**Background**

Small robot builders and university labs buy joint parts from our catalogue. They need a flat strain wave gear reducer for elbow and wrist joints. They can't set gears or bearings themselves, so the unit must arrive ready to bolt between motor and arm. It must also carry the arm without a second bearing.

**Goals**

- Ratio 50:1.
- Output torque: 17 N m at 2,000 rpm input, 24 N m average, 39 N m at start and stop, 69 N m momentary.
- Tilting moment from the arm: 30 N m.
- Lost motion at the output: at most 30 arcseconds.
- Long running at rated load, so fatigue counts as well as strength.
- Mass: at most 500 g.

**Constraints**

- Room: 90 mm across and 26 mm high, over everything that stands out.
- Fixed side: a 62 mm H7 recess in the host, with M2.5 bolts on a 56.5 mm circle. Twelve are at every 30° from 0°, and four at 75°, 165°, 255° and 345°. At 90° and 270° the host has pockets, 6 mm across and 3 mm deep, which the reducer's own screws may use.
- Output side: twelve M3 bolts, evenly spaced on a 72 mm circle. The arm may be bolted on from either end.
- Input: a 7 mm motor shaft in its own bearings, held by four M3 screws on a 15 mm circle. Their heads must be reached from the fixed side.
- The host and the arm cover the open middle at both ends. No grease may escape between the fixed and turning bodies.
- Use: indoors. The host supplies the motor, brake, sensors and cables, and leads the cables round the outside.
- Volume: 5,000 a year.
- Cost to make: at most 220 euros.

---

**What the joint asks for**

At 2,000 rpm the output turns at 40 rpm. The motor must give 17/50 = 0.34 N m before losses, and 69/50 = 1.38 N m for the momentary peak. The fixed side reacts input and output together: 69 × 51/50 = 70.4 N m.

An oval wave generator flexes the thin gear twice per turn, or 4,000 times a minute. It passes ten million cycles in 42 hours, so its bending stress has to stay under the endurance limit.

**Two bolt circles set the room**

The M2.5 clearance holes on 56.5 mm reach in to radius 26.8, and the gears must fit inside them. A two-lobed wave needs a difference of two teeth, so 50:1 means 100 and 102 teeth. At module 0.5 the larger pitch circle is 51 mm. At 0.6 it would be 61.2 mm, outside the bolts.

The M3 threads on 72 mm start at radius 34.5. The output bearing goes between the two circles, with its raceways cut directly into the bolted rings; a bought bearing with housing walls around it has no room there.

I stop the body at 80 mm. Growing the outer ring to 90 mm over its 12.5 mm height would add 131 g to an estimated 430 g, and break the mass limit. At 80 mm, the gears and rings can all be steel.

**A hat instead of a cup**

The thin gear, or flexspline, can be a cup with its floor turned inward, or a hat with its brim turned outward. A cup with as wide a flexible floor would put its screws within radius 11.5. Holding 69 N m there by friction takes 69/(0.12 × 0.0115) = 50 kN, or sixteen M3 screws at 3.3 kN. Their 5.5 mm heads need 88 mm of a 72 mm circumference. The hat's brim goes straight out to the output bolts.

The hat's tube is 15.6 mm long on a 47 mm bore, with a 0.25 mm wall and 0.5 mm under the teeth. With so short a tube, the diaphragm at its foot takes most of the tilt and warp. It runs from radius 24.55 to 33, as wide as the bolt holes allow. It is 0.22 mm thick inside, 0.12 mm at the waist and 0.17 mm outside, so that it bends evenly. Shear at the waist under 69 N m is 69,000/(2π × 28.8² × 0.12) = 110 MPa, and 132 MPa at the lower limit of 0.10 mm. Bending is estimated at 330 MPa each way, against an endurance of 425 MPa for 42CrMo4 at 40 HRC. That is still to be tested.

**Teeth that let the gear slide in**

The flexspline measures 49.4 mm over its teeth, and the circular spline 49.5 mm inside its own. While round, the flexspline therefore passes at any angle. The cam raises its mouth by about 0.48 mm, which gives 0.43 mm of engagement on the long axis.

At the 25 mm pitch radius, 30 arcseconds is 0.0036 mm. Cutting tolerances alone won't hold that, so a cam is matched to each pair of gears.

**Cam and wave bearing**

The cam's outline is four arcs with the girth of a circle, so the bearing ring bends without being stretched by the shape. It rises and falls by 0.4 mm. The 35 × 47 × 5 bearing has 23 balls and, paired by size, is 0.01 mm tight on the cam, which takes up its play at a hoop stress of 208,000 × 0.01/35 = 59 MPa. The chamfers on the bearing and in the flexspline's mouth are together 0.6 mm deep, more than the 0.4 mm deflection, so a straight push springs the mouth oval.

**One row of rollers against tilt**

Two ball bearings 6 mm wide, with the seal, need 14.5 mm where the ring offers 10.5 mm. The unit would grow to 27.5 mm. One row of crossed rollers takes tilt both ways: 48 rollers of 3 × 2.9 mm on a 62.5 mm circle.

At 30 N m the worst roller carries 30/(12 × 0.03125) = 80 N along the axis, or 113 N at 45°. Between land and relief the raceway's face is 2.08 mm wide, so the contact pressure is 0.418 × √(113 × 208,000/(2.08 × 1.5)) = 1,150 MPa, modest for hardened 100Cr6. A 4 mm roller would leave only 0.3 mm of steel to the M3 threads.

A split outer ring would make the preload depend on the customer's bolts. I keep both rings whole and feed the rollers through a 5 mm radial hole. A pinned plug closes it and carries the missing piece of raceway. Rollers are picked by grade for a light preload.

**Flange to ring**

A ground pilot of 78 mm, with 0.005 to 0.025 mm of play, centres the flexspline; the dowel only clocks it. An arm under the flange clamps the joint with its own M3 bolts. With the arm on top, twelve M2 screws carry the whole torque: 12 × 1,500 × 0.12 × 0.0365 = 79 N m.

**Making 5,000 a year**

- The flexspline is turned from a forged hat. A bar around it would weigh 0.80 kg, nearly all of it chips. It is tempered before cutting, so heat can't distort the thin wall. The wall is thinned late, and the teeth are then hobbed with a 1.2 mm sloping run-out.
- The circular spline is turned from tempered tube and its teeth are broached, so they run right through.
- The bearing rings are forged, turned, drilled, hardened and ground. Each V has a relief at its root for the wheel.
- The cam is milled from tempered bar, with oval, bore and holes in one set-up.
- The 240,000 roller spacers are moulded in acetal.

**Bought parts, grease and cables**

The wave bearing and lip seal come complete, but are made to these sizes. Rollers, pins, screws and O-rings are also bought. The lip seal closes the gap between the rings, and O-rings close the two bolted joints. No cable passes through, as the shaft fills the bore.

**Assembly and service**

1. Nest the rings, and feed in rollers and spacers by turns.
2. Fit the plug, its pin and the lip seal.
3. Fit the circular spline with its O-ring and two M2.5 screws.
4. Press in the dowel, lay the flange's O-ring, pass the flexspline in from below, and fit the twelve M2 screws.
5. Press the bearing onto the cam, grease the teeth, and push the pair into the mouth, with the long axis where teeth face gaps.

To reach the rollers, pull out the cam with its bearing, take off the flexspline and drive the plug's pin out through its open hole. Drawing the plug is still to be tested, as it sits in sealant and has no thread to pull on. If it sticks, it needs one.

**Check against the brief**

- Ratio: met, 100/2 = 50.
- 17 N m at 2,000 rpm, 24 N m average, 39 N m at start and stop, and long running: to be tested. The diaphragm's fatigue margin rests on estimates. The lives of the wave bearing and the preloaded rollers must still be worked out.
- 69 N m: to be tested. The M2 screws have 14% in hand at a friction of 0.12. The diaphragm's allowance is estimated to be used up, and entering tooth tips may just touch. Before release, the diaphragm's thickness and the crown on the circular spline's tips must be worked out for this load.
- Tilt of 30 N m: met, at 1,150 MPa before preload on the worst roller, where ISO 76 allows 4,000 MPa, and about 174 N on the worst of the fourteen unevenly spaced fixed bolts.
- Lost motion: to be tested on every unit. One over 30 arcseconds gets another cam.
- Size: met, 80 of 90 mm across and 23.5 of 26 mm over the screw heads.
- Mass: met by estimate, 430 of 500 g.
- Fixed, output and input interfaces: met. The 62 mm h7 rim fits the recess, M3 bolts enter from either end, and the cam's 7 mm H7 bore has its screw heads on the fixed side. Two fixed places hold the unit's own screws, 2.5 mm high in the 3 mm pockets, which leaves fourteen for the host. Those need 70.4/(14 × 0.12 × 0.02825) = 1.5 kN each. With the tilt that is 1,660/3.39 = 490 MPa, so grade 12.9 bolts, with a proof stress of 970 MPa, leave ample room for twist and scatter in tightening.
- Grease between the bodies: to be tested.
- Cost: not costed. The 220 euros must be checked against makers' quotes before release. Forged blanks, broached teeth, moulded spacers and a complete bought wave bearing serve it.

The price of the flat shape is a diaphragm held within 0.02 mm and gauged on every piece. The gear can be driven backwards, so a joint under gravity relies on the host's brake.

design.py (build123d, millimetres) builds the pieces and their assembly, and ends with product, the parts list, where each made piece names the folder of its shop programs. Its other words: bodies: what moves as one, the first standing still; joins: how the copies of a body hold; joints: a tree, each at 0 in the pose drawn; couples: gears, screws, belts and cables; order: each copy with the way it comes from, and how far; show: about six seconds of the product at work; stands: false if it is held, hung or bolted down; mounted: what a wall, door or bench holds; hosted: borne by the machine named in part_of; part_of: the larger machine; yearly: how many are made in a year; spec: the ratings, loads, sizes and flows of such a product; aside: pushed off its place meanwhile; tolerances: datums, sizes and fits that matter, by piece.

FILE: design.py
"""Flat hat-type strain wave reducer, size 17, 50:1, with a crossed roller output bearing.

The circular spline and the inner ring are bolted to the host. The host's motor turns the oval cam, whose
thin ball bearing presses the flexspline into the circular spline at two opposite zones. The flexspline has
two teeth fewer, and so it and the black outer ring turn back by two teeth at each turn of the cam.
"""

import math

from build123d import *


# Body. Heights count from the underside of the flange.
body_d = 80
seam_z = 3.5
flange_top = 4.7
outer_top = 16
inner_top = 18
spline_top = 21
cam_top = 20
edge = 0.3
lead_in = 0.3
drill_point = 140

# Metric coarse threads, and ISO 4762 heads as (across, key)
thread_pitch = {2: 0.4, 2.5: 0.45, 3: 0.5}
screw_head = {2: (3.8, 1.5), 2.5: (4.5, 2)}
knurl_flutes = 32
knurl_height = 1.8
knurl_depth = 0.1

# Output: 12 x M3 on 72, tapped through the outer ring. The load is bolted on under the flange,
# through its ISO 273 clearance holes, or on top of the ring.
output_bolt = 3
output_circle = 72
output_angles = range(15, 360, 30)
output_sink_d = 3.9
flange_hole_d = 3.4

# Fixed face: 16 x M2.5 on 56.5; the circular spline has ISO 273 clearance holes
fixed_bolt = 2.5
fixed_circle = 56.5
fixed_angles = sorted([*range(0, 360, 30), *range(75, 360, 90)])
fixed_hole_d = 2.9
fixed_sink_d = 3.4
fixed_thread_depth = 6
fixed_drill_depth = 7.2
spline_screw_angles = (90, 270)
spline_screw_length = 8

# Input face: 7 H7 for the motor shaft, and 4 x M3 socket screws (ISO 4762) on 15
cam_bore_d = 7
cam_circle = 15
cam_angles = range(0, 360, 90)
cam_hole_d = 3.4
cam_counterbore_d = 5.8
cam_counterbore_depth = 3.5
cam_hole_edge = 0.2

# Gearing: shifted involute stub teeth. The tube cones as it goes oval, so the teeth rise 0.32 at their lower end and 0.48 at the mouth.
# The flexspline's teeth are thinner than standard and the circular spline's thicker, so that the rim bends in wide roots.
# The circular spline's flanks are crowned, most at the tips, so that loaded teeth enter freely. The backlash is set by matching a cam to each pair of gears.
module = 0.5
pressure_angle = 25
flex_teeth = 100
spline_teeth = 102
ratio = flex_teeth / (spline_teeth - flex_teeth)
deflection = 0.4  # at the balls
tooth_height = 0.7
tooth_thinning = 0.3
tip_clearance = 0.15
teeth_bottom = 15

# Wave bearing 35 x 47 x 5
wave_bore_d = 35
wave_outer_d = 47
wave_width = 5
wave_ring = 1
wave_edge = 0.15
wave_play = 0.01  # radial, as bought; the cam's press fit takes it up
wave_lead = 0.5  # length of the lead-ins on the outer ring and in the flexspline's mouth
wave_bottom = cam_top - wave_width
balls = 23
ball_d = 4.5
ball_circle = (wave_bore_d + wave_outer_d) / 2
ball_z = cam_top - wave_width / 2
groove_r = 0.52 * ball_d
cage_width = 3.9
cage_top = cam_top - 0.35
cage_bottom = wave_bottom - 0.6
cage_play = 0.05
cage_hollow = (2, 1.1, 0.5)

# Cam
cam_press = 0.01
cam_seat_r = (wave_bore_d + cam_press) / 2
cam_shoulder_r = 18.3
cam_bottom = wave_bottom - 1
cam_edge = 0.5

# Flexspline
flex_top = 20.3
flex_bore_r = wave_outer_d / 2
flex_wall = 0.25
flex_rim = 0.5
flex_root_r = flex_bore_r + flex_rim
flex_tip_r = flex_root_r + tooth_height
flex_shift = (flex_root_r - module * flex_teeth / 2) / module + 1.25
tooth_end = 0.3
tooth_run_out = 1.2
# The diaphragm takes the tilt and warp of the tube's foot. It is as wide as the bolts allow, and waisted
# from below so that it bends evenly: about 330 MPa each way, where the turned steel endures 425.
diaphragm_inner = 0.22
diaphragm_waist = 0.12
diaphragm_outer = 0.17
knee_r = 0.8
recess_d = 67
recess_r = 0.5

# Flange to outer ring: a ground pilot centres it, a dowel clocks it, and six pairs of screws hold 79 N m by friction.
# They have ISO 273 clearance holes and DIN 974 counterbores.
pilot_d = 78
pilot_play = 0.005
seam_gap = 0.1
dowel_angle = 180
dowel_length = 6
dowel_hole_d = 2.1
dowel_ring_depth = 4.5
dowel_flange_depth = 2.1
flange_screw = 2
flange_screw_length = 6
flange_screw_circle = 73
flange_pair_angle = 10
flange_screw_angles = [angle + side * flange_pair_angle / 2 for angle in range(30, 360, 60) for side in (-1, 1)]
flange_screw_hole_d = 2.4
flange_counterbore_d = 4.4
flange_counterbore_depth = 2.4
flange_thread_depth = 4.5
flange_drill_depth = 6

# Circular spline
spline_d = 62
spline_edge = 0.4
spigot_d = 52
spline_shift = -0.78
spline_crown = (0.16, 0.03)  # at tip and root
spline_root_r = flex_tip_r + module + tip_clearance
tip_gap = 0.05  # the flexspline slides in while it is round
spline_tip_r = flex_tip_r + tip_gap
spline_mouth_r = 25.5
spline_mouth_depth = 0.5

# Crossed roller bearing, without play: the rollers are picked by grade for a light preload
outer_edge = 0.4
inner_d = 61
inner_bottom = 5.7
inner_land_top = 11.8
hollow_d = 65
hollow_depth = 0.8
rollers = 48
roller_d = 3
roller_length = 2.9
roller_edge = 0.15
roller_circle = 62.5
roller_z = 8.8
roller_step = 360 / rollers
spacer_circle = roller_circle * math.cos(math.radians(roller_step / 2))
ring_gap = 0.5
inner_land_r = (roller_circle - ring_gap) / 2
outer_land_r = (roller_circle + ring_gap) / 2
vee_depth = roller_d / math.sqrt(2)
relief_width = 0.8
relief_past = 0.1
spacer_side = 2.8
spacer_length = 1.4
spacer_web = 1.03  # leaves the row room for the last roller, for moulding scatter and for heat
saddle_r = 1.6
saddle_crown_r = 6
spacer_corner = 0.5
spacer_hole_d = 1
spacer_turn = 45  # its diagonal lies along its own x
spacer_gate_flat = 1.3  # from its middle
plug_d = 5
plug_play = 0.005
plug_sunk = 0.2
pin_d = 2
pin_length = 10
pin_press = 0.015

# Seals
seal_d = 64
seal_height = 2.5
seal_bottom = 12.3
seal_case = 0.5
seal_lip = 0.3
seal_squeeze = 0.2
seal_press = 0.2
cord_d = 0.6
cord_groove_width = 0.8
cord_groove_depth = 0.45
flange_cord_d = 66
cord_lip_gap = 0.15
spigot_cord_z = 16.7

# Tolerances: plus or minus on the diaphragm's thickness, the spacer's web and the cam's seat, the bands of the pilots and the pins' holes, and zones of position
diaphragm_band = 0.02
spacer_band = 0.035
cam_band = 0.013
pilot_band = 0.01
pin_band = 0.017
ground_true = 0.01
turned_true = 0.02

fixed_angle = 22
output_angle = 105
wave_angle = 45
first_ball_angle = 8

STANDING = (Align.CENTER, Align.CENTER, Align.MIN)
HANGING = (Align.CENTER, Align.CENTER, Align.MAX)


def polar(r, angle, z=0):
    return Vector(r, 0, z).rotate(Axis.Z, angle)


def bolt_circle(d, angles, z, under=False):
    return [Location(polar(d / 2, angle, z), (180 if under else 0, 0, 0)) for angle in angles]


def tap_drill(d):
    return round(d - thread_pitch[d], 2)


def point_length(d):
    return d / 2 / math.tan(math.radians(drill_point / 2))


def tapped_hole(d, thread_depth, drill_depth):
    """A blind tapped hole down from z = 0, with a lead-in and the drill's point."""
    core_r, mouth = tap_drill(d) / 2, thread_pitch[d] / 2
    with BuildPart(mode=Mode.PRIVATE) as hole:
        with BuildSketch(Plane.XZ):
            Polygon((0, 0), (0, -drill_depth - point_length(2 * core_r)), (core_r, -drill_depth), (core_r, -thread_depth),
                    (d / 2, -thread_depth), (d / 2, -mouth), (d / 2 + mouth, 0), align=None)
        revolve(axis=Axis.Z)
    return hole.part


def blind_hole(d, depth):
    """A pin's hole down from z = 0, with a lead-in and the drill's point."""
    with BuildPart(mode=Mode.PRIVATE) as hole:
        with BuildSketch(Plane.XZ):
            Polygon((0, 0), (0, -depth - point_length(d)), (d / 2, -depth), (d / 2, -lead_in), (d / 2 + lead_in, 0), align=None)
        revolve(axis=Axis.Z)
    return hole.part


def oval_arcs(r):
    """The four-arc oval, long along x, with the girth of a circle of radius r: centre, radius and first angle of each arc."""
    offset = deflection / (1 - math.sqrt(0.5))
    return [(polar(side * offset, 90 * k), r - side * offset * math.sqrt(0.5), 90 * k - 45) for k, side in enumerate((1, -1, 1, -1))]


def oval(r):
    with BuildSketch(mode=Mode.PRIVATE) as sketch:
        with BuildLine():
            for centre, radius, first in oval_arcs(r):
                CenterArc(centre, radius, first, 90)
        make_face()
    return sketch.sketch


def on_oval(r, angle):
    """The place, facing outward, that the point of a thin ring at that angle takes when the ring is sprung oval."""
    run = (r * angle + 45 * oval_arcs(r)[0][1]) % (360 * r)
    for centre, radius, first in oval_arcs(r):
        if run <= 90 * radius:
            facing = first + run / radius
            return Location(centre + polar(radius, facing), facing)
        run -= 90 * radius


def teeth_points(count, shift, low_r, high_r, first_angle, crown=(0, 0)):
    """For each tooth (or gap of an inner gear), counterclockwise: foot, middle and top of one involute flank, and back down the other.
    crown widens a gap at its foot and top."""
    alpha = math.radians(pressure_angle)
    base_r = module * count / 2 * math.cos(alpha)
    at_base = (math.pi / 2 + 2 * shift * math.tan(alpha) - tooth_thinning / module) / count + math.tan(alpha) - alpha
    flank = []
    for r, relief in ((low_r, crown[0]), ((low_r + high_r) / 2, 0), (high_r, crown[1])):
        roll = math.acos(base_r / r)
        flank.append((r, math.degrees(at_base - math.tan(roll) + roll + relief / r)))
    tooth = [(r, -half) for r, half in flank] + flank[::-1]
    return [[polar(r, first_angle + 360 * k / count + half) for r, half in tooth] for k in range(count)]


def toothed(teeth):
    """The closed outline of a set of teeth."""
    edges = []
    for tooth, following in zip(teeth, teeth[1:] + teeth[:1]):
        edges += [Edge.make_three_point_arc(*tooth[:3]), Edge.make_line(tooth[2], tooth[3]),
                  Edge.make_three_point_arc(*tooth[3:]), Edge.make_line(tooth[5], following[0])]
    return Face(Wire(edges))


# The flexspline has a tooth on its +x; the gaps of the circular spline fall in step with its teeth at the cam's long axis.
spline_phase = wave_angle - fixed_angle + (output_angle - wave_angle) * flex_teeth / spline_teeth


def spline_gaps():
    return teeth_points(spline_teeth, spline_shift, spline_tip_r - tip_clearance, spline_root_r, spline_phase, spline_crown)


def raceway(side):
    """A V-groove with a relief at its root, from the lower land to the upper; side is 1 in the outer ring and -1 in the inner."""
    land_r = outer_land_r if side > 0 else inner_land_r
    root_r = roller_circle / 2 + side * vee_depth
    half = [(land_r, abs(root_r - land_r)), (root_r - side * relief_width / 2, relief_width / 2), (root_r + side * relief_past, relief_width / 2)]
    return [(r, roller_z - z) for r, z in half] + [(r, roller_z + z) for r, z in half[::-1]]


def diaphragm_underside():
    """Outer end, waist and inner end of the arc under the diaphragm."""
    outer_r, inner_r = recess_d / 2 - recess_r, flex_bore_r + flex_wall + knee_r
    return [(outer_r, flange_top - diaphragm_outer), ((outer_r + inner_r) / 2, flange_top - diaphragm_waist), (inner_r, flange_top - diaphragm_inner)]


def make_flexspline():
    # Drawn round and unloaded, as it is turned and hobbed. The wave generator stands into it by the
    # deflection; in the unit that springs its mouth oval and its teeth into mesh
    r, tube_r, recess, pilot_r, shoulder = body_d / 2, flex_bore_r + flex_wall, recess_d / 2, (pilot_d - pilot_play) / 2, seam_z - seam_gap
    outer, waist, inner = diaphragm_underside()
    with BuildPart() as part:
        # Flange with its pilot, diaphragm, tube and toothed rim
        with BuildSketch(Plane.XZ):
            with BuildLine():
                root = TangentArc(outer, (recess, outer[1] - recess_r), tangent=(1, 0))
                flange = Polyline(root @ 1, (recess, lead_in), (recess + lead_in, 0), (r - edge, 0), (r, edge), (r, shoulder - edge), (r - edge, shoulder),
                                  (pilot_r, shoulder), (pilot_r, flange_top - lead_in), (pilot_r - lead_in, flange_top), (inner[0], flange_top))
                knee = TangentArc(flange @ 1, (tube_r, flange_top + knee_r), tangent=(-1, 0))
                tube = Polyline(knee @ 1, (tube_r, teeth_bottom - tooth_run_out), (flex_tip_r, teeth_bottom), (flex_tip_r, flex_top - tooth_end),
                                (flex_tip_r - tooth_end, flex_top), (flex_bore_r + lead_in, flex_top), (flex_bore_r, flex_top - wave_lead),
                                (flex_bore_r, inner[1] + flex_wall + knee_r))
                TangentArc(tube @ 1, inner, tangent=(0, -1))
                ThreePointArc(inner, waist, outer)
            make_face()
        revolve(axis=Axis.Z)
        # The dowel's hole is wide enough to leave the centring to the pilot
        with Locations(*bolt_circle(output_circle, [dowel_angle], flange_top)):
            add(blind_hole(dowel_hole_d, dowel_flange_depth), mode=Mode.SUBTRACT)
        # Holes for the user's bolts, and for the flange screws
        with Locations(*bolt_circle(output_circle, output_angles, 0, under=True)):
            Hole(flange_hole_d / 2, flange_top)
        with Locations(*bolt_circle(flange_screw_circle, flange_screw_angles, 0, under=True)):
            CounterBoreHole(flange_screw_hole_d / 2, flange_counterbore_d / 2, flange_counterbore_depth, flange_top)
        # Tooth gaps, drawn without the radius that the hob leaves at their roots
        with BuildSketch(Plane.XY.offset(teeth_bottom - tooth_run_out)):
            Circle(spigot_d / 2)
            add(toothed(teeth_points(flex_teeth, flex_shift, flex_root_r, flex_tip_r + tip_clearance, 0)), mode=Mode.SUBTRACT)
        extrude(amount=spline_top, mode=Mode.SUBTRACT)
    return part.part


def make_circular_spline():
    r, spigot_r = spline_d / 2, (spigot_d - pilot_play) / 2
    with BuildPart() as part:
        with BuildSketch(Plane.XZ):
            Polygon((spline_tip_r + lead_in, teeth_bottom), (spigot_r - lead_in, teeth_bottom), (spigot_r, teeth_bottom + lead_in), (spigot_r, inner_top),
                    (r - edge, inner_top), (r, inner_top + edge), (r, spline_top - spline_edge), (r - spline_edge, spline_top),
                    (spline_mouth_r, spline_top), (spline_tip_r, spline_top - spline_mouth_depth), (spline_tip_r, teeth_bottom + lead_in), align=None)
        revolve(axis=Axis.Z)
        with Locations(*bolt_circle(fixed_circle, fixed_angles, spline_top)):
            CounterSinkHole(fixed_hole_d / 2, fixed_sink_d / 2, spline_top - inner_top, 90)
        with BuildSketch(Plane.XY.offset(teeth_bottom)):
            add(toothed(spline_gaps()))
        extrude(amount=spline_top - teeth_bottom, mode=Mode.SUBTRACT)
    return part.part


def make_cam():
    with BuildPart() as part:
        with BuildSketch(Plane.XY.offset(cam_bottom)):
            add(oval(cam_shoulder_r))
        extrude(amount=wave_bottom - cam_bottom)
        with BuildSketch(Plane.XY.offset(wave_bottom)):
            add(oval(cam_seat_r))
        extrude(amount=wave_width)
        chamfer(part.edges().group_by(Axis.Z)[-1], cam_edge)
        # Shaft bore, with a lead-in at each end
        with Locations((0, 0, cam_top), Location((0, 0, cam_bottom), (180, 0, 0))):
            CounterSinkHole(cam_bore_d / 2, cam_bore_d / 2 + lead_in, wave_width, 90)
        # Screw holes
        with Locations(*bolt_circle(cam_circle, cam_angles, cam_top)):
            Hole(cam_hole_d / 2)
            CounterSinkHole(cam_counterbore_d / 2, cam_counterbore_d / 2 + cam_hole_edge, cam_counterbore_depth, 90)
    return part.part


def make_outer_ring():
    r, seat_r, hollow_r, cord_r, pilot_r = body_d / 2, seal_d / 2, hollow_d / 2, flange_cord_d / 2, pilot_d / 2
    hollow_top, lip, groove_top = flange_top + hollow_depth, flange_top + cord_lip_gap, flange_top + cord_groove_depth
    with BuildPart() as part:
        # From the top down, the bore has the seal's seat, the raceway and a hollow that clears the diaphragm;
        # beside it are the O-ring's groove, the flange's seat and the skirt that takes its pilot
        with BuildSketch(Plane.XZ):
            Polygon((r - edge, seam_z), (r, seam_z + edge), (r, outer_top - outer_edge), (r - outer_edge, outer_top),
                    (seat_r + lead_in, outer_top), (seat_r, outer_top - lead_in), (seat_r, seal_bottom), (outer_land_r, seal_bottom),
                    *raceway(1)[::-1], (outer_land_r, hollow_top), (hollow_r, hollow_top), (hollow_r, lip), (cord_r, lip), (cord_r, groove_top),
                    (cord_r + cord_groove_width, groove_top), (cord_r + cord_groove_width, flange_top),
                    (pilot_r, flange_top), (pilot_r, seam_z + lead_in), (pilot_r + lead_in, seam_z), align=None)
        revolve(axis=Axis.Z)
        with Locations(*bolt_circle(output_circle, output_angles, outer_top)):
            CounterSinkHole(output_bolt / 2, output_sink_d / 2, counter_sink_angle=90)
        with Locations(*bolt_circle(flange_screw_circle, flange_screw_angles, flange_top, under=True)):
            add(tapped_hole(flange_screw, flange_thread_depth, flange_drill_depth), mode=Mode.SUBTRACT)
        # Loading hole for the rollers. The hole for its plug's pin goes through, so that the pin can be driven out after grinding
        with Locations(Location((r, 0, roller_z), (0, 90, 0))):
            CounterSinkHole(plug_d / 2, plug_d / 2 + lead_in, r, 90)
        with Locations(*bolt_circle(output_circle, [0], flange_top, under=True)):
            CounterSinkHole((pin_d - pin_press) / 2, pin_d / 2 + lead_in, outer_top, 90)
        with Locations(*bolt_circle(output_circle, [dowel_angle], flange_top, under=True)):
            add(blind_hole(pin_d - pin_press, dowel_ring_depth), mode=Mode.SUBTRACT)
    return part.part


def make_inner_ring():
    bore_r, r = spigot_d / 2, inner_d / 2
    with BuildPart() as part:
        # The seal runs on the outside, above the raceway; the bore centres the circular spline, and has an O-ring's groove
        with BuildSketch(Plane.XZ):
            Polygon((bore_r + edge, inner_bottom), (inner_land_r - edge, inner_bottom), (inner_land_r, inner_bottom + edge), *raceway(-1),
                    (inner_land_r, inner_land_top - (inner_land_r - r)), (r, inner_land_top), (r, inner_top - lead_in), (r - lead_in, inner_top),
                    (bore_r + lead_in, inner_top), (bore_r, inner_top - lead_in), (bore_r, inner_bottom + edge), align=None)
            with Locations((bore_r, spigot_cord_z)):
                Rectangle(2 * cord_groove_depth, cord_groove_width, mode=Mode.SUBTRACT)
        revolve(axis=Axis.Z)
        with Locations(*bolt_circle(fixed_circle, fixed_angles, inner_top)):
            add(tapped_hole(fixed_bolt, fixed_thread_depth, fixed_drill_depth), mode=Mode.SUBTRACT)
    return part.part


def make_loading_plug():
    # Lies where it sits in the outer ring, set in with sealant
    with BuildPart() as part:
        with BuildSketch(Plane.YZ.offset(inner_land_r)):
            with Locations((0, roller_z)):
                Circle((plug_d - plug_play) / 2)
        extrude(amount=body_d / 2 - plug_sunk - inner_land_r)
        chamfer(part.edges().sort_by(Axis.X)[-1], edge)
        # Its inner end is the ring's own land and raceway; it is pinned in the ring for the ring's last grinding pass
        with BuildSketch(Plane.XZ):
            Polygon((0, flange_top), (outer_land_r, flange_top), *raceway(1), (outer_land_r, outer_top), (0, outer_top), align=None)
        revolve(axis=Axis.Z, mode=Mode.SUBTRACT)
        with Locations((output_circle / 2, 0, roller_z)):
            Hole((pin_d - pin_press) / 2, plug_d)
    return part.part


def make_spacer():
    # A block too long to tumble in the raceway, with two crossed saddles and a hole that holds grease.
    # The saddles are crowned, as the rollers' axes close in toward the middle of the bearing
    reach = saddle_crown_r - spacer_web / 2
    with BuildPart() as part:
        with BuildSketch():
            RectangleRounded(spacer_side, spacer_side, spacer_corner, rotation=spacer_turn)
            # One corner is cut back for the gate, whose vestige then stands free in any corner of the raceway
            with Locations((spacer_gate_flat, 0)):
                Rectangle(spacer_side, spacer_side, align=(Align.MIN, Align.CENTER), mode=Mode.SUBTRACT)
            Circle(spacer_hole_d / 2, mode=Mode.SUBTRACT)
        extrude(amount=spacer_length / 2, both=True)
        with Locations(Rot(0, 0, spacer_turn)):
            with Locations(Location((0, 0, -reach), (0, 90, 0)), Location((0, 0, reach), (90, 0, 0))):
                Torus(saddle_crown_r + saddle_r, saddle_r, mode=Mode.SUBTRACT)
    return part.part


def make_roller():
    with BuildPart() as part:
        Cylinder(roller_d / 2, roller_length)
        chamfer(part.edges().filter_by(GeomType.CIRCLE), roller_edge)
    return part.part


def wave_bearing_ring(bore_r, groove_centre_r, lead=(wave_edge, wave_edge)):
    """A ring of the wave bearing, sprung oval as it sits on the cam. lead: depth and length of the chamfer on its lower outer edge."""
    r = bore_r + wave_ring
    with BuildSketch() as section:
        Polygon((bore_r, wave_bottom + wave_edge), (bore_r + wave_edge, wave_bottom), (r - lead[0], wave_bottom), (r, wave_bottom + lead[1]),
                (r, cam_top - wave_edge), (r - wave_edge, cam_top), (bore_r + wave_edge, cam_top), (bore_r, cam_top - wave_edge), align=None)
        with Locations((groove_centre_r, ball_z)):
            Circle(groove_r, mode=Mode.SUBTRACT)
    with BuildPart() as part:
        for centre, growth, first in oval_arcs(0):
            start = Plane(centre + polar(growth, first), x_dir=polar(1, first), z_dir=polar(1, first - 90))
            revolve(start * section.sketch, Axis(centre, (0, 0, 1)), 90)
    return part.part


def make_wave_inner_ring():
    return wave_bearing_ring(wave_bore_d / 2, (ball_circle - ball_d) / 2 + groove_r)


def make_wave_outer_ring():
    # Its lead-in and the flexspline's are together deeper than the deflection, so that a straight push springs the mouth oval
    return wave_bearing_ring(wave_outer_d / 2 - wave_ring, (ball_circle + ball_d + wave_play) / 2 - groove_r, (lead_in, wave_lead))


def ball_places(z, steps=0):
    return [Pos(0, 0, z) * on_oval(ball_circle / 2, first_ball_angle - wave_angle + 360 * (k + steps) / balls) for k in range(balls)]


def make_wave_cage():
    with BuildPart() as part:
        with BuildSketch(Plane.XY.offset(cage_bottom)):
            add(oval((ball_circle + cage_width) / 2))
            add(oval((ball_circle - cage_width) / 2), mode=Mode.SUBTRACT)
        extrude(amount=cage_top - cage_bottom)
        with Locations(*ball_places(ball_z)):
            Sphere(ball_d / 2 + cage_play, rotation=(0, 90, 0), mode=Mode.SUBTRACT)
        with Locations(*ball_places(cage_top, steps=0.5)):
            Box(*cage_hollow, align=HANGING, mode=Mode.SUBTRACT)
    return part.part


def make_wave_ball():
    with BuildPart() as part:
        Sphere(ball_d / 2)
    return part.part


def make_lip_seal():
    r, shaft_r, web = (seal_d + seal_press) / 2, inner_d / 2, seal_height - seal_case
    with BuildPart() as part:
        with BuildSketch(Plane.XZ):
            Polygon((r - seal_case / 2, 0), (r, seal_case / 2), (r, seal_height), (shaft_r + seal_lip, seal_height), (shaft_r + seal_lip, web),
                    (shaft_r - seal_squeeze, seal_case), (shaft_r + seal_lip, seal_lip), (shaft_r + 2 * seal_lip, web),
                    (seal_d / 2 - seal_case, web), (seal_d / 2 - seal_case, 0), align=None)
        revolve(axis=Axis.Z)
    return part.part


def o_ring(bore_d):
    with BuildPart() as part:
        Torus((bore_d + cord_d) / 2, cord_d / 2)
    return part.part


def make_flange_o_ring():
    return o_ring(flange_cord_d)


def make_spigot_o_ring():
    return o_ring(spigot_d)


def socket_screw(d, length, knurled=False):
    head_d, key = screw_head[d]
    with BuildPart() as part:
        Cylinder(head_d / 2, d, align=STANDING)
        fillet(part.edges().sort_by(Axis.Z)[-1], d / 8)
        if knurled:
            with BuildSketch():
                with PolarLocations(head_d / 2, knurl_flutes):
                    RegularPolygon(knurl_depth, 4)
            extrude(amount=knurl_height, mode=Mode.SUBTRACT)
        with BuildSketch(Plane.XY.offset(d)):
            RegularPolygon(key / 2, 6, major_radius=False)
        extrude(amount=-0.55 * d, mode=Mode.SUBTRACT)
        Cylinder(d / 2, length, align=HANGING)
        chamfer(part.edges().sort_by(Axis.Z)[0], d / 8)
    return part.part


def make_spline_screw():
    return socket_screw(fixed_bolt, spline_screw_length, knurled=True)


def make_flange_screw():
    return socket_screw(flange_screw, flange_screw_length)


def parallel_pin(length):
    with BuildPart() as part:
        Cylinder(pin_d / 2, length, align=STANDING)
        chamfer(part.edges().filter_by(GeomType.CIRCLE), pin_d / 10)
    return part.part


def make_plug_pin():
    return parallel_pin(pin_length)


def make_dowel():
    return parallel_pin(dowel_length)


# How far each roller and the spacer after it are pushed round from the loading hole. The last spacer
# goes the other way, and the last roller drops in at the hole, where the row's slack is gathered.
roller_turns = [360 - roller_step * (k + 1) for k in range(rollers)]
spacer_turns = [turn - roller_step / 2 for turn in roller_turns]
leans = [45 if k % 2 else -45 for k in range(rollers)]


def in_row(turn, lean, circle=roller_circle):
    return Rot(0, 0, turn) * Pos(circle / 2, 0, roller_z) * Rot(0, lean, 0)


if __name__ == "__main__":
    fixed, output, wave = Rot(0, 0, fixed_angle), Rot(0, 0, output_angle), Rot(0, 0, wave_angle)
    roller, spacer, ball = make_roller(), make_spacer(), make_wave_ball()
    top_screw, sunk_screw = make_spline_screw(), make_flange_screw()
    assembly = Compound(children=[
        fixed * make_circular_spline(),  # Circular spline-1
        fixed * make_inner_ring(),  # Inner ring-1
        Pos(0, 0, spigot_cord_z) * make_spigot_o_ring(),  # Spigot O-ring-1
        *[fixed * place * top_screw for place in bolt_circle(fixed_circle, spline_screw_angles, spline_top)],  # Spline screw
        *[output * in_row(turn, lean) * roller for turn, lean in zip(roller_turns, leans)],  # Roller
        *[output * in_row(turn, spacer_turn - lean, spacer_circle) * Rot(90, 0, 0) * spacer for turn, lean in zip(spacer_turns, leans)],  # Spacer
        output * make_outer_ring(),  # Outer ring-1
        output * make_loading_plug(),  # Loading plug-1
        output * Pos(output_circle / 2, 0, flange_top + plug_sunk) * make_plug_pin(),  # Plug pin-1
        Pos(0, 0, seal_bottom) * make_lip_seal(),  # Lip seal-1
        output * make_flexspline(),  # Flexspline-1
        Pos(0, 0, flange_top + cord_groove_depth / 2) * make_flange_o_ring(),  # Flange O-ring-1
        output * Pos(polar(output_circle / 2, dowel_angle, flange_top + dowel_ring_depth - lead_in - dowel_length)) * make_dowel(),  # Dowel-1
        *[output * place * sunk_screw for place in bolt_circle(flange_screw_circle, flange_screw_angles, flange_counterbore_depth, under=True)],  # Flange screw
        wave * make_cam(),  # Cam-1
        wave * make_wave_inner_ring(),  # Wave bearing inner ring-1
        wave * make_wave_outer_ring(),  # Wave bearing outer ring-1
        wave * make_wave_cage(),  # Wave bearing cage-1
        *[wave * place * ball for place in ball_places(ball_z)],  # Wave bearing ball
    ])


def copies(name, count):
    return [f"{name}-{k + 1}" for k in range(count)]


UP, DOWN, LOADING = [0, 0, 1], [0, 0, -1], list(polar(1, output_angle))


def fed_in(name, turn):
    """Through the loading hole, and then round the raceway."""
    return {"put": [name], "turn": {"at": [0, 0, 0], "axis": UP, "angle": -turn}, "from": LOADING, "travel": 15}


GEAR_STEEL, BEARING_STEEL = "alloy steel 42CrMo4", "bearing steel 100Cr6"
wave_bearing = f"flexible ball bearing {wave_bore_d} x {wave_outer_d} x {wave_width}"
wave_bearing_parts = ["Wave bearing inner ring-1", "Wave bearing outer ring-1", "Wave bearing cage-1", *copies("Wave bearing ball", balls)]
spline_screws, flange_screws = copies("Spline screw", len(spline_screw_angles)), copies("Flange screw", len(flange_screw_angles))
parted = {f"Spacer-{rollers - 1}": list(polar(0.18, output_angle + 90)), f"Spacer-{rollers}": list(polar(0.18, output_angle - 90))}


def fit(r, z, size, angle=0, **more):
    """The tolerance of a round face, named by a point on it."""
    return {"at": list(polar(r, angle, z)), "size": size, **more}


def pin_fit(z, angle=0):
    """The tolerance of a pin's reamed hole, which is never larger than the smallest m6 pin."""
    return fit(output_circle / 2, z, [0, pin_band], angle, d=pin_d - pin_press)


# The unit is sold bare: motor, brake, encoders, cables and boards belong to the host joint.
# Ratings in N m: 17 at 2000 rpm, 24 average, 39 at start and stop, 69 momentary.
product = {
    "name": "Flat strain wave reducer, size 17, 50:1",
    "yearly": 5000,
    "part_of": "robot joint",
    "stands": False,
    "mounted": ["Circular spline-1"],
    "pieces": {
        "Circular spline": {"folder": "circular_spline", "material": GEAR_STEEL, "finish": "steel"},
        "Flexspline": {"folder": "flexspline", "material": GEAR_STEEL, "finish": "steel"},
        "Cam": {"folder": "cam", "material": GEAR_STEEL, "finish": "steel"},
        "Inner ring": {"folder": "inner_ring", "material": BEARING_STEEL, "finish": "steel"},
        "Outer ring": {"folder": "outer_ring", "material": BEARING_STEEL, "finish": "blackened steel"},
        "Loading plug": {"folder": "loading_plug", "material": BEARING_STEEL, "finish": "blackened steel"},
        "Spacer": {"folder": "spacer", "material": "acetal (POM)", "finish": "white plastic"},
        "Roller": {"bought": f"cylindrical bearing roller {roller_d} x {roller_length}", "material": BEARING_STEEL, "finish": "steel", "grams": 0.16},
        # Wave bearing and lip seal come complete from their makers, built to this gear's sizes and not from stock
        "Wave bearing inner ring": {"bought": wave_bearing, "material": BEARING_STEEL, "finish": "steel", "grams": 4},
        "Wave bearing outer ring": {"bought": wave_bearing, "material": BEARING_STEEL, "finish": "steel", "grams": 5},
        "Wave bearing ball": {"bought": wave_bearing, "material": BEARING_STEEL, "finish": "steel", "grams": 0.37},
        "Wave bearing cage": {"bought": wave_bearing, "material": "PA6-GF30", "finish": "#dcdc46 plastic", "grams": 1.5},
        "Lip seal": {"bought": f"rotary lip seal {inner_d} x {seal_d} x {seal_height} NBR on steel", "material": "rubber NBR", "finish": "black rubber", "grams": 1.5},
        "Flange O-ring": {"bought": f"ORING {flange_cord_d}x{cord_d}", "material": "rubber NBR"},
        "Spigot O-ring": {"bought": f"ORING {spigot_d}x{cord_d}", "material": "rubber NBR"},
        "Dowel": {"bought": f"ISO2338 {pin_d}x{dowel_length}"},
        "Plug pin": {"bought": f"ISO2338 {pin_d}x{pin_length}"},
        # Grade 12.9, with threadlocker. The two on top only keep the unit together; the user's bolts beside them carry the torque
        "Spline screw": {"bought": f"ISO4762 M{fixed_bolt}x{spline_screw_length}", "finish": "blackened steel"},
        # Tightened to 0.55 N m, or 1.5 kN each, they carry the momentary torque alone when the load is bolted on top of the ring
        "Flange screw": {"bought": f"ISO4762 M{flange_screw}x{flange_screw_length}", "finish": "blackened steel"},
    },
    "bodies": {
        "fixed": ["Circular spline-1", "Inner ring-1", "Spigot O-ring-1", *spline_screws, *copies("Roller", rollers), *copies("Spacer", rollers)],
        "output": ["Outer ring-1", "Loading plug-1", "Plug pin-1", "Lip seal-1", "Flexspline-1", "Flange O-ring-1", "Dowel-1", *flange_screws],
        "wave generator": ["Cam-1", *wave_bearing_parts],
    },
    "joins": [*[[name, "Outer ring-1", "press"] for name in ("Plug pin-1", "Lip seal-1", "Dowel-1")],
              ["Plug pin-1", "Loading plug-1", "press"], ["Wave bearing inner ring-1", "Cam-1", "press"]],
    "joints": [
        # The cam rides on the host's motor shaft
        {"name": "input", "type": "hinge", "on": "fixed", "moves": "wave generator", "at": [0, 0, ball_z], "axis": UP, "hosted": True},
        {"name": "output", "type": "hinge", "on": "fixed", "moves": "output", "at": [0, 0, roller_z], "axis": UP},
    ],
    # The wave bearing has no teeth: it presses the flexspline's into those of the fixed circular spline
    "couples": [{"follows": "output", "drive": "input", "ratio": -1 / ratio, "between": ["Flexspline-1", "Wave bearing outer ring-1"]}],
    "order": [
        {"put": ["Inner ring-1"]},
        {"put": ["Outer ring-1"], "from": UP, "travel": 20},
        *[step for k in range(rollers - 1) for step in (fed_in(f"Roller-{k + 1}", roller_turns[k]), fed_in(f"Spacer-{k + 1}", spacer_turns[k]))],
        fed_in(f"Spacer-{rollers}", spacer_turns[-1]),
        {"put": [f"Roller-{rollers}"], "from": LOADING, "travel": 15, "aside": parted},
        {"put": ["Loading plug-1"], "from": LOADING, "travel": 12},
        {"put": ["Plug pin-1"], "from": DOWN, "travel": 15},
        {"put": ["Lip seal-1"], "from": UP, "travel": 10},
        {"put": ["Spigot O-ring-1"], "from": UP, "travel": 5},
        {"put": ["Circular spline-1"], "from": UP, "travel": 10},
        {"put": spline_screws, "from": UP, "travel": 12},
        {"put": ["Dowel-1"], "from": DOWN, "travel": 8},
        {"put": ["Flange O-ring-1"], "from": DOWN, "travel": 5},
        {"put": ["Flexspline-1"], "from": DOWN, "travel": 22},
        {"put": flange_screws, "from": DOWN, "travel": 12},
        {"group": "wave generator", "steps": [{"put": ["Cam-1"]}, {"put": wave_bearing_parts, "from": UP, "travel": 10}]},
        # With the long axis where the flexspline's teeth face the circular spline's gaps
        {"put": ["@wave generator"], "from": UP, "travel": 12},
    ],
    "show": [{"move": {"input": 360}, "seconds": 1.5, "steady": True}, {"move": {"input": 90 * ratio}, "seconds": 4.5, "steady": True}],
    "tolerances": {
        # Both sides of the diaphragm are turned to depth from the flange's underside, so the flange's height holds its thickness
        "Flexspline": {"general": "ISO 2768-fH", "features": [
            fit(flex_bore_r, ball_z, "H6", position=turned_true), fit(flex_bore_r + flex_wall, roller_z, "js6", position=turned_true),
            fit((pilot_d - pilot_play) / 2, seam_z + lead_in, [-pilot_band, 0], position=ground_true),
            {"at": [output_circle / 2, 0, 0], "place": diaphragm_band / 2}]},
        "Circular spline": {"features": [
            fit((spigot_d - pilot_play) / 2, spigot_cord_z, [-pilot_band, 0], position=ground_true), fit(spline_d / 2, cam_top, "h7", position=turned_true)]},
        "Inner ring": {"features": [fit(spigot_d / 2, z, [0, pilot_band], position=ground_true) for z in (teeth_bottom, inner_top - 2 * lead_in)]},
        "Outer ring": {"features": [
            fit(pilot_d / 2, flange_top - lead_in, [0, pilot_band], position=ground_true),
            pin_fit(inner_bottom), pin_fit(seal_bottom), pin_fit(roller_z, dowel_angle)]},
        "Loading plug": {"features": [pin_fit(roller_z)]},
        # Cams and wave bearings are measured and paired, small with small, so that each pair is tight
        "Cam": {"features": [
            fit(cam_bore_d / 2, ball_z, "H7"), *[fit(cam_seat_r + deflection * (-1)**k, ball_z, [-cam_band, cam_band], 90 * k) for k in range(4)]]},
        # The horns' faces lie across the mould's parting, as the web does
        "Spacer": {"features": [{"at": [-spacer_side / 2, 0, spacer_length / 2], "place": spacer_band}]},
    },
    "spec": {
        "size": [body_d, body_d, spline_top + fixed_bolt],
        "grams": 430,
        "mates": [["Flexspline-1", f"PCD {output_circle}"], ["Outer ring-1", f"PCD {output_circle}"],
                  ["Circular spline-1", f"PCD {fixed_circle}"], ["Cam-1", f"PCD {cam_circle}"]],
        "loads": [{"joint": "output", "newton_metres": 69}],
    },
}
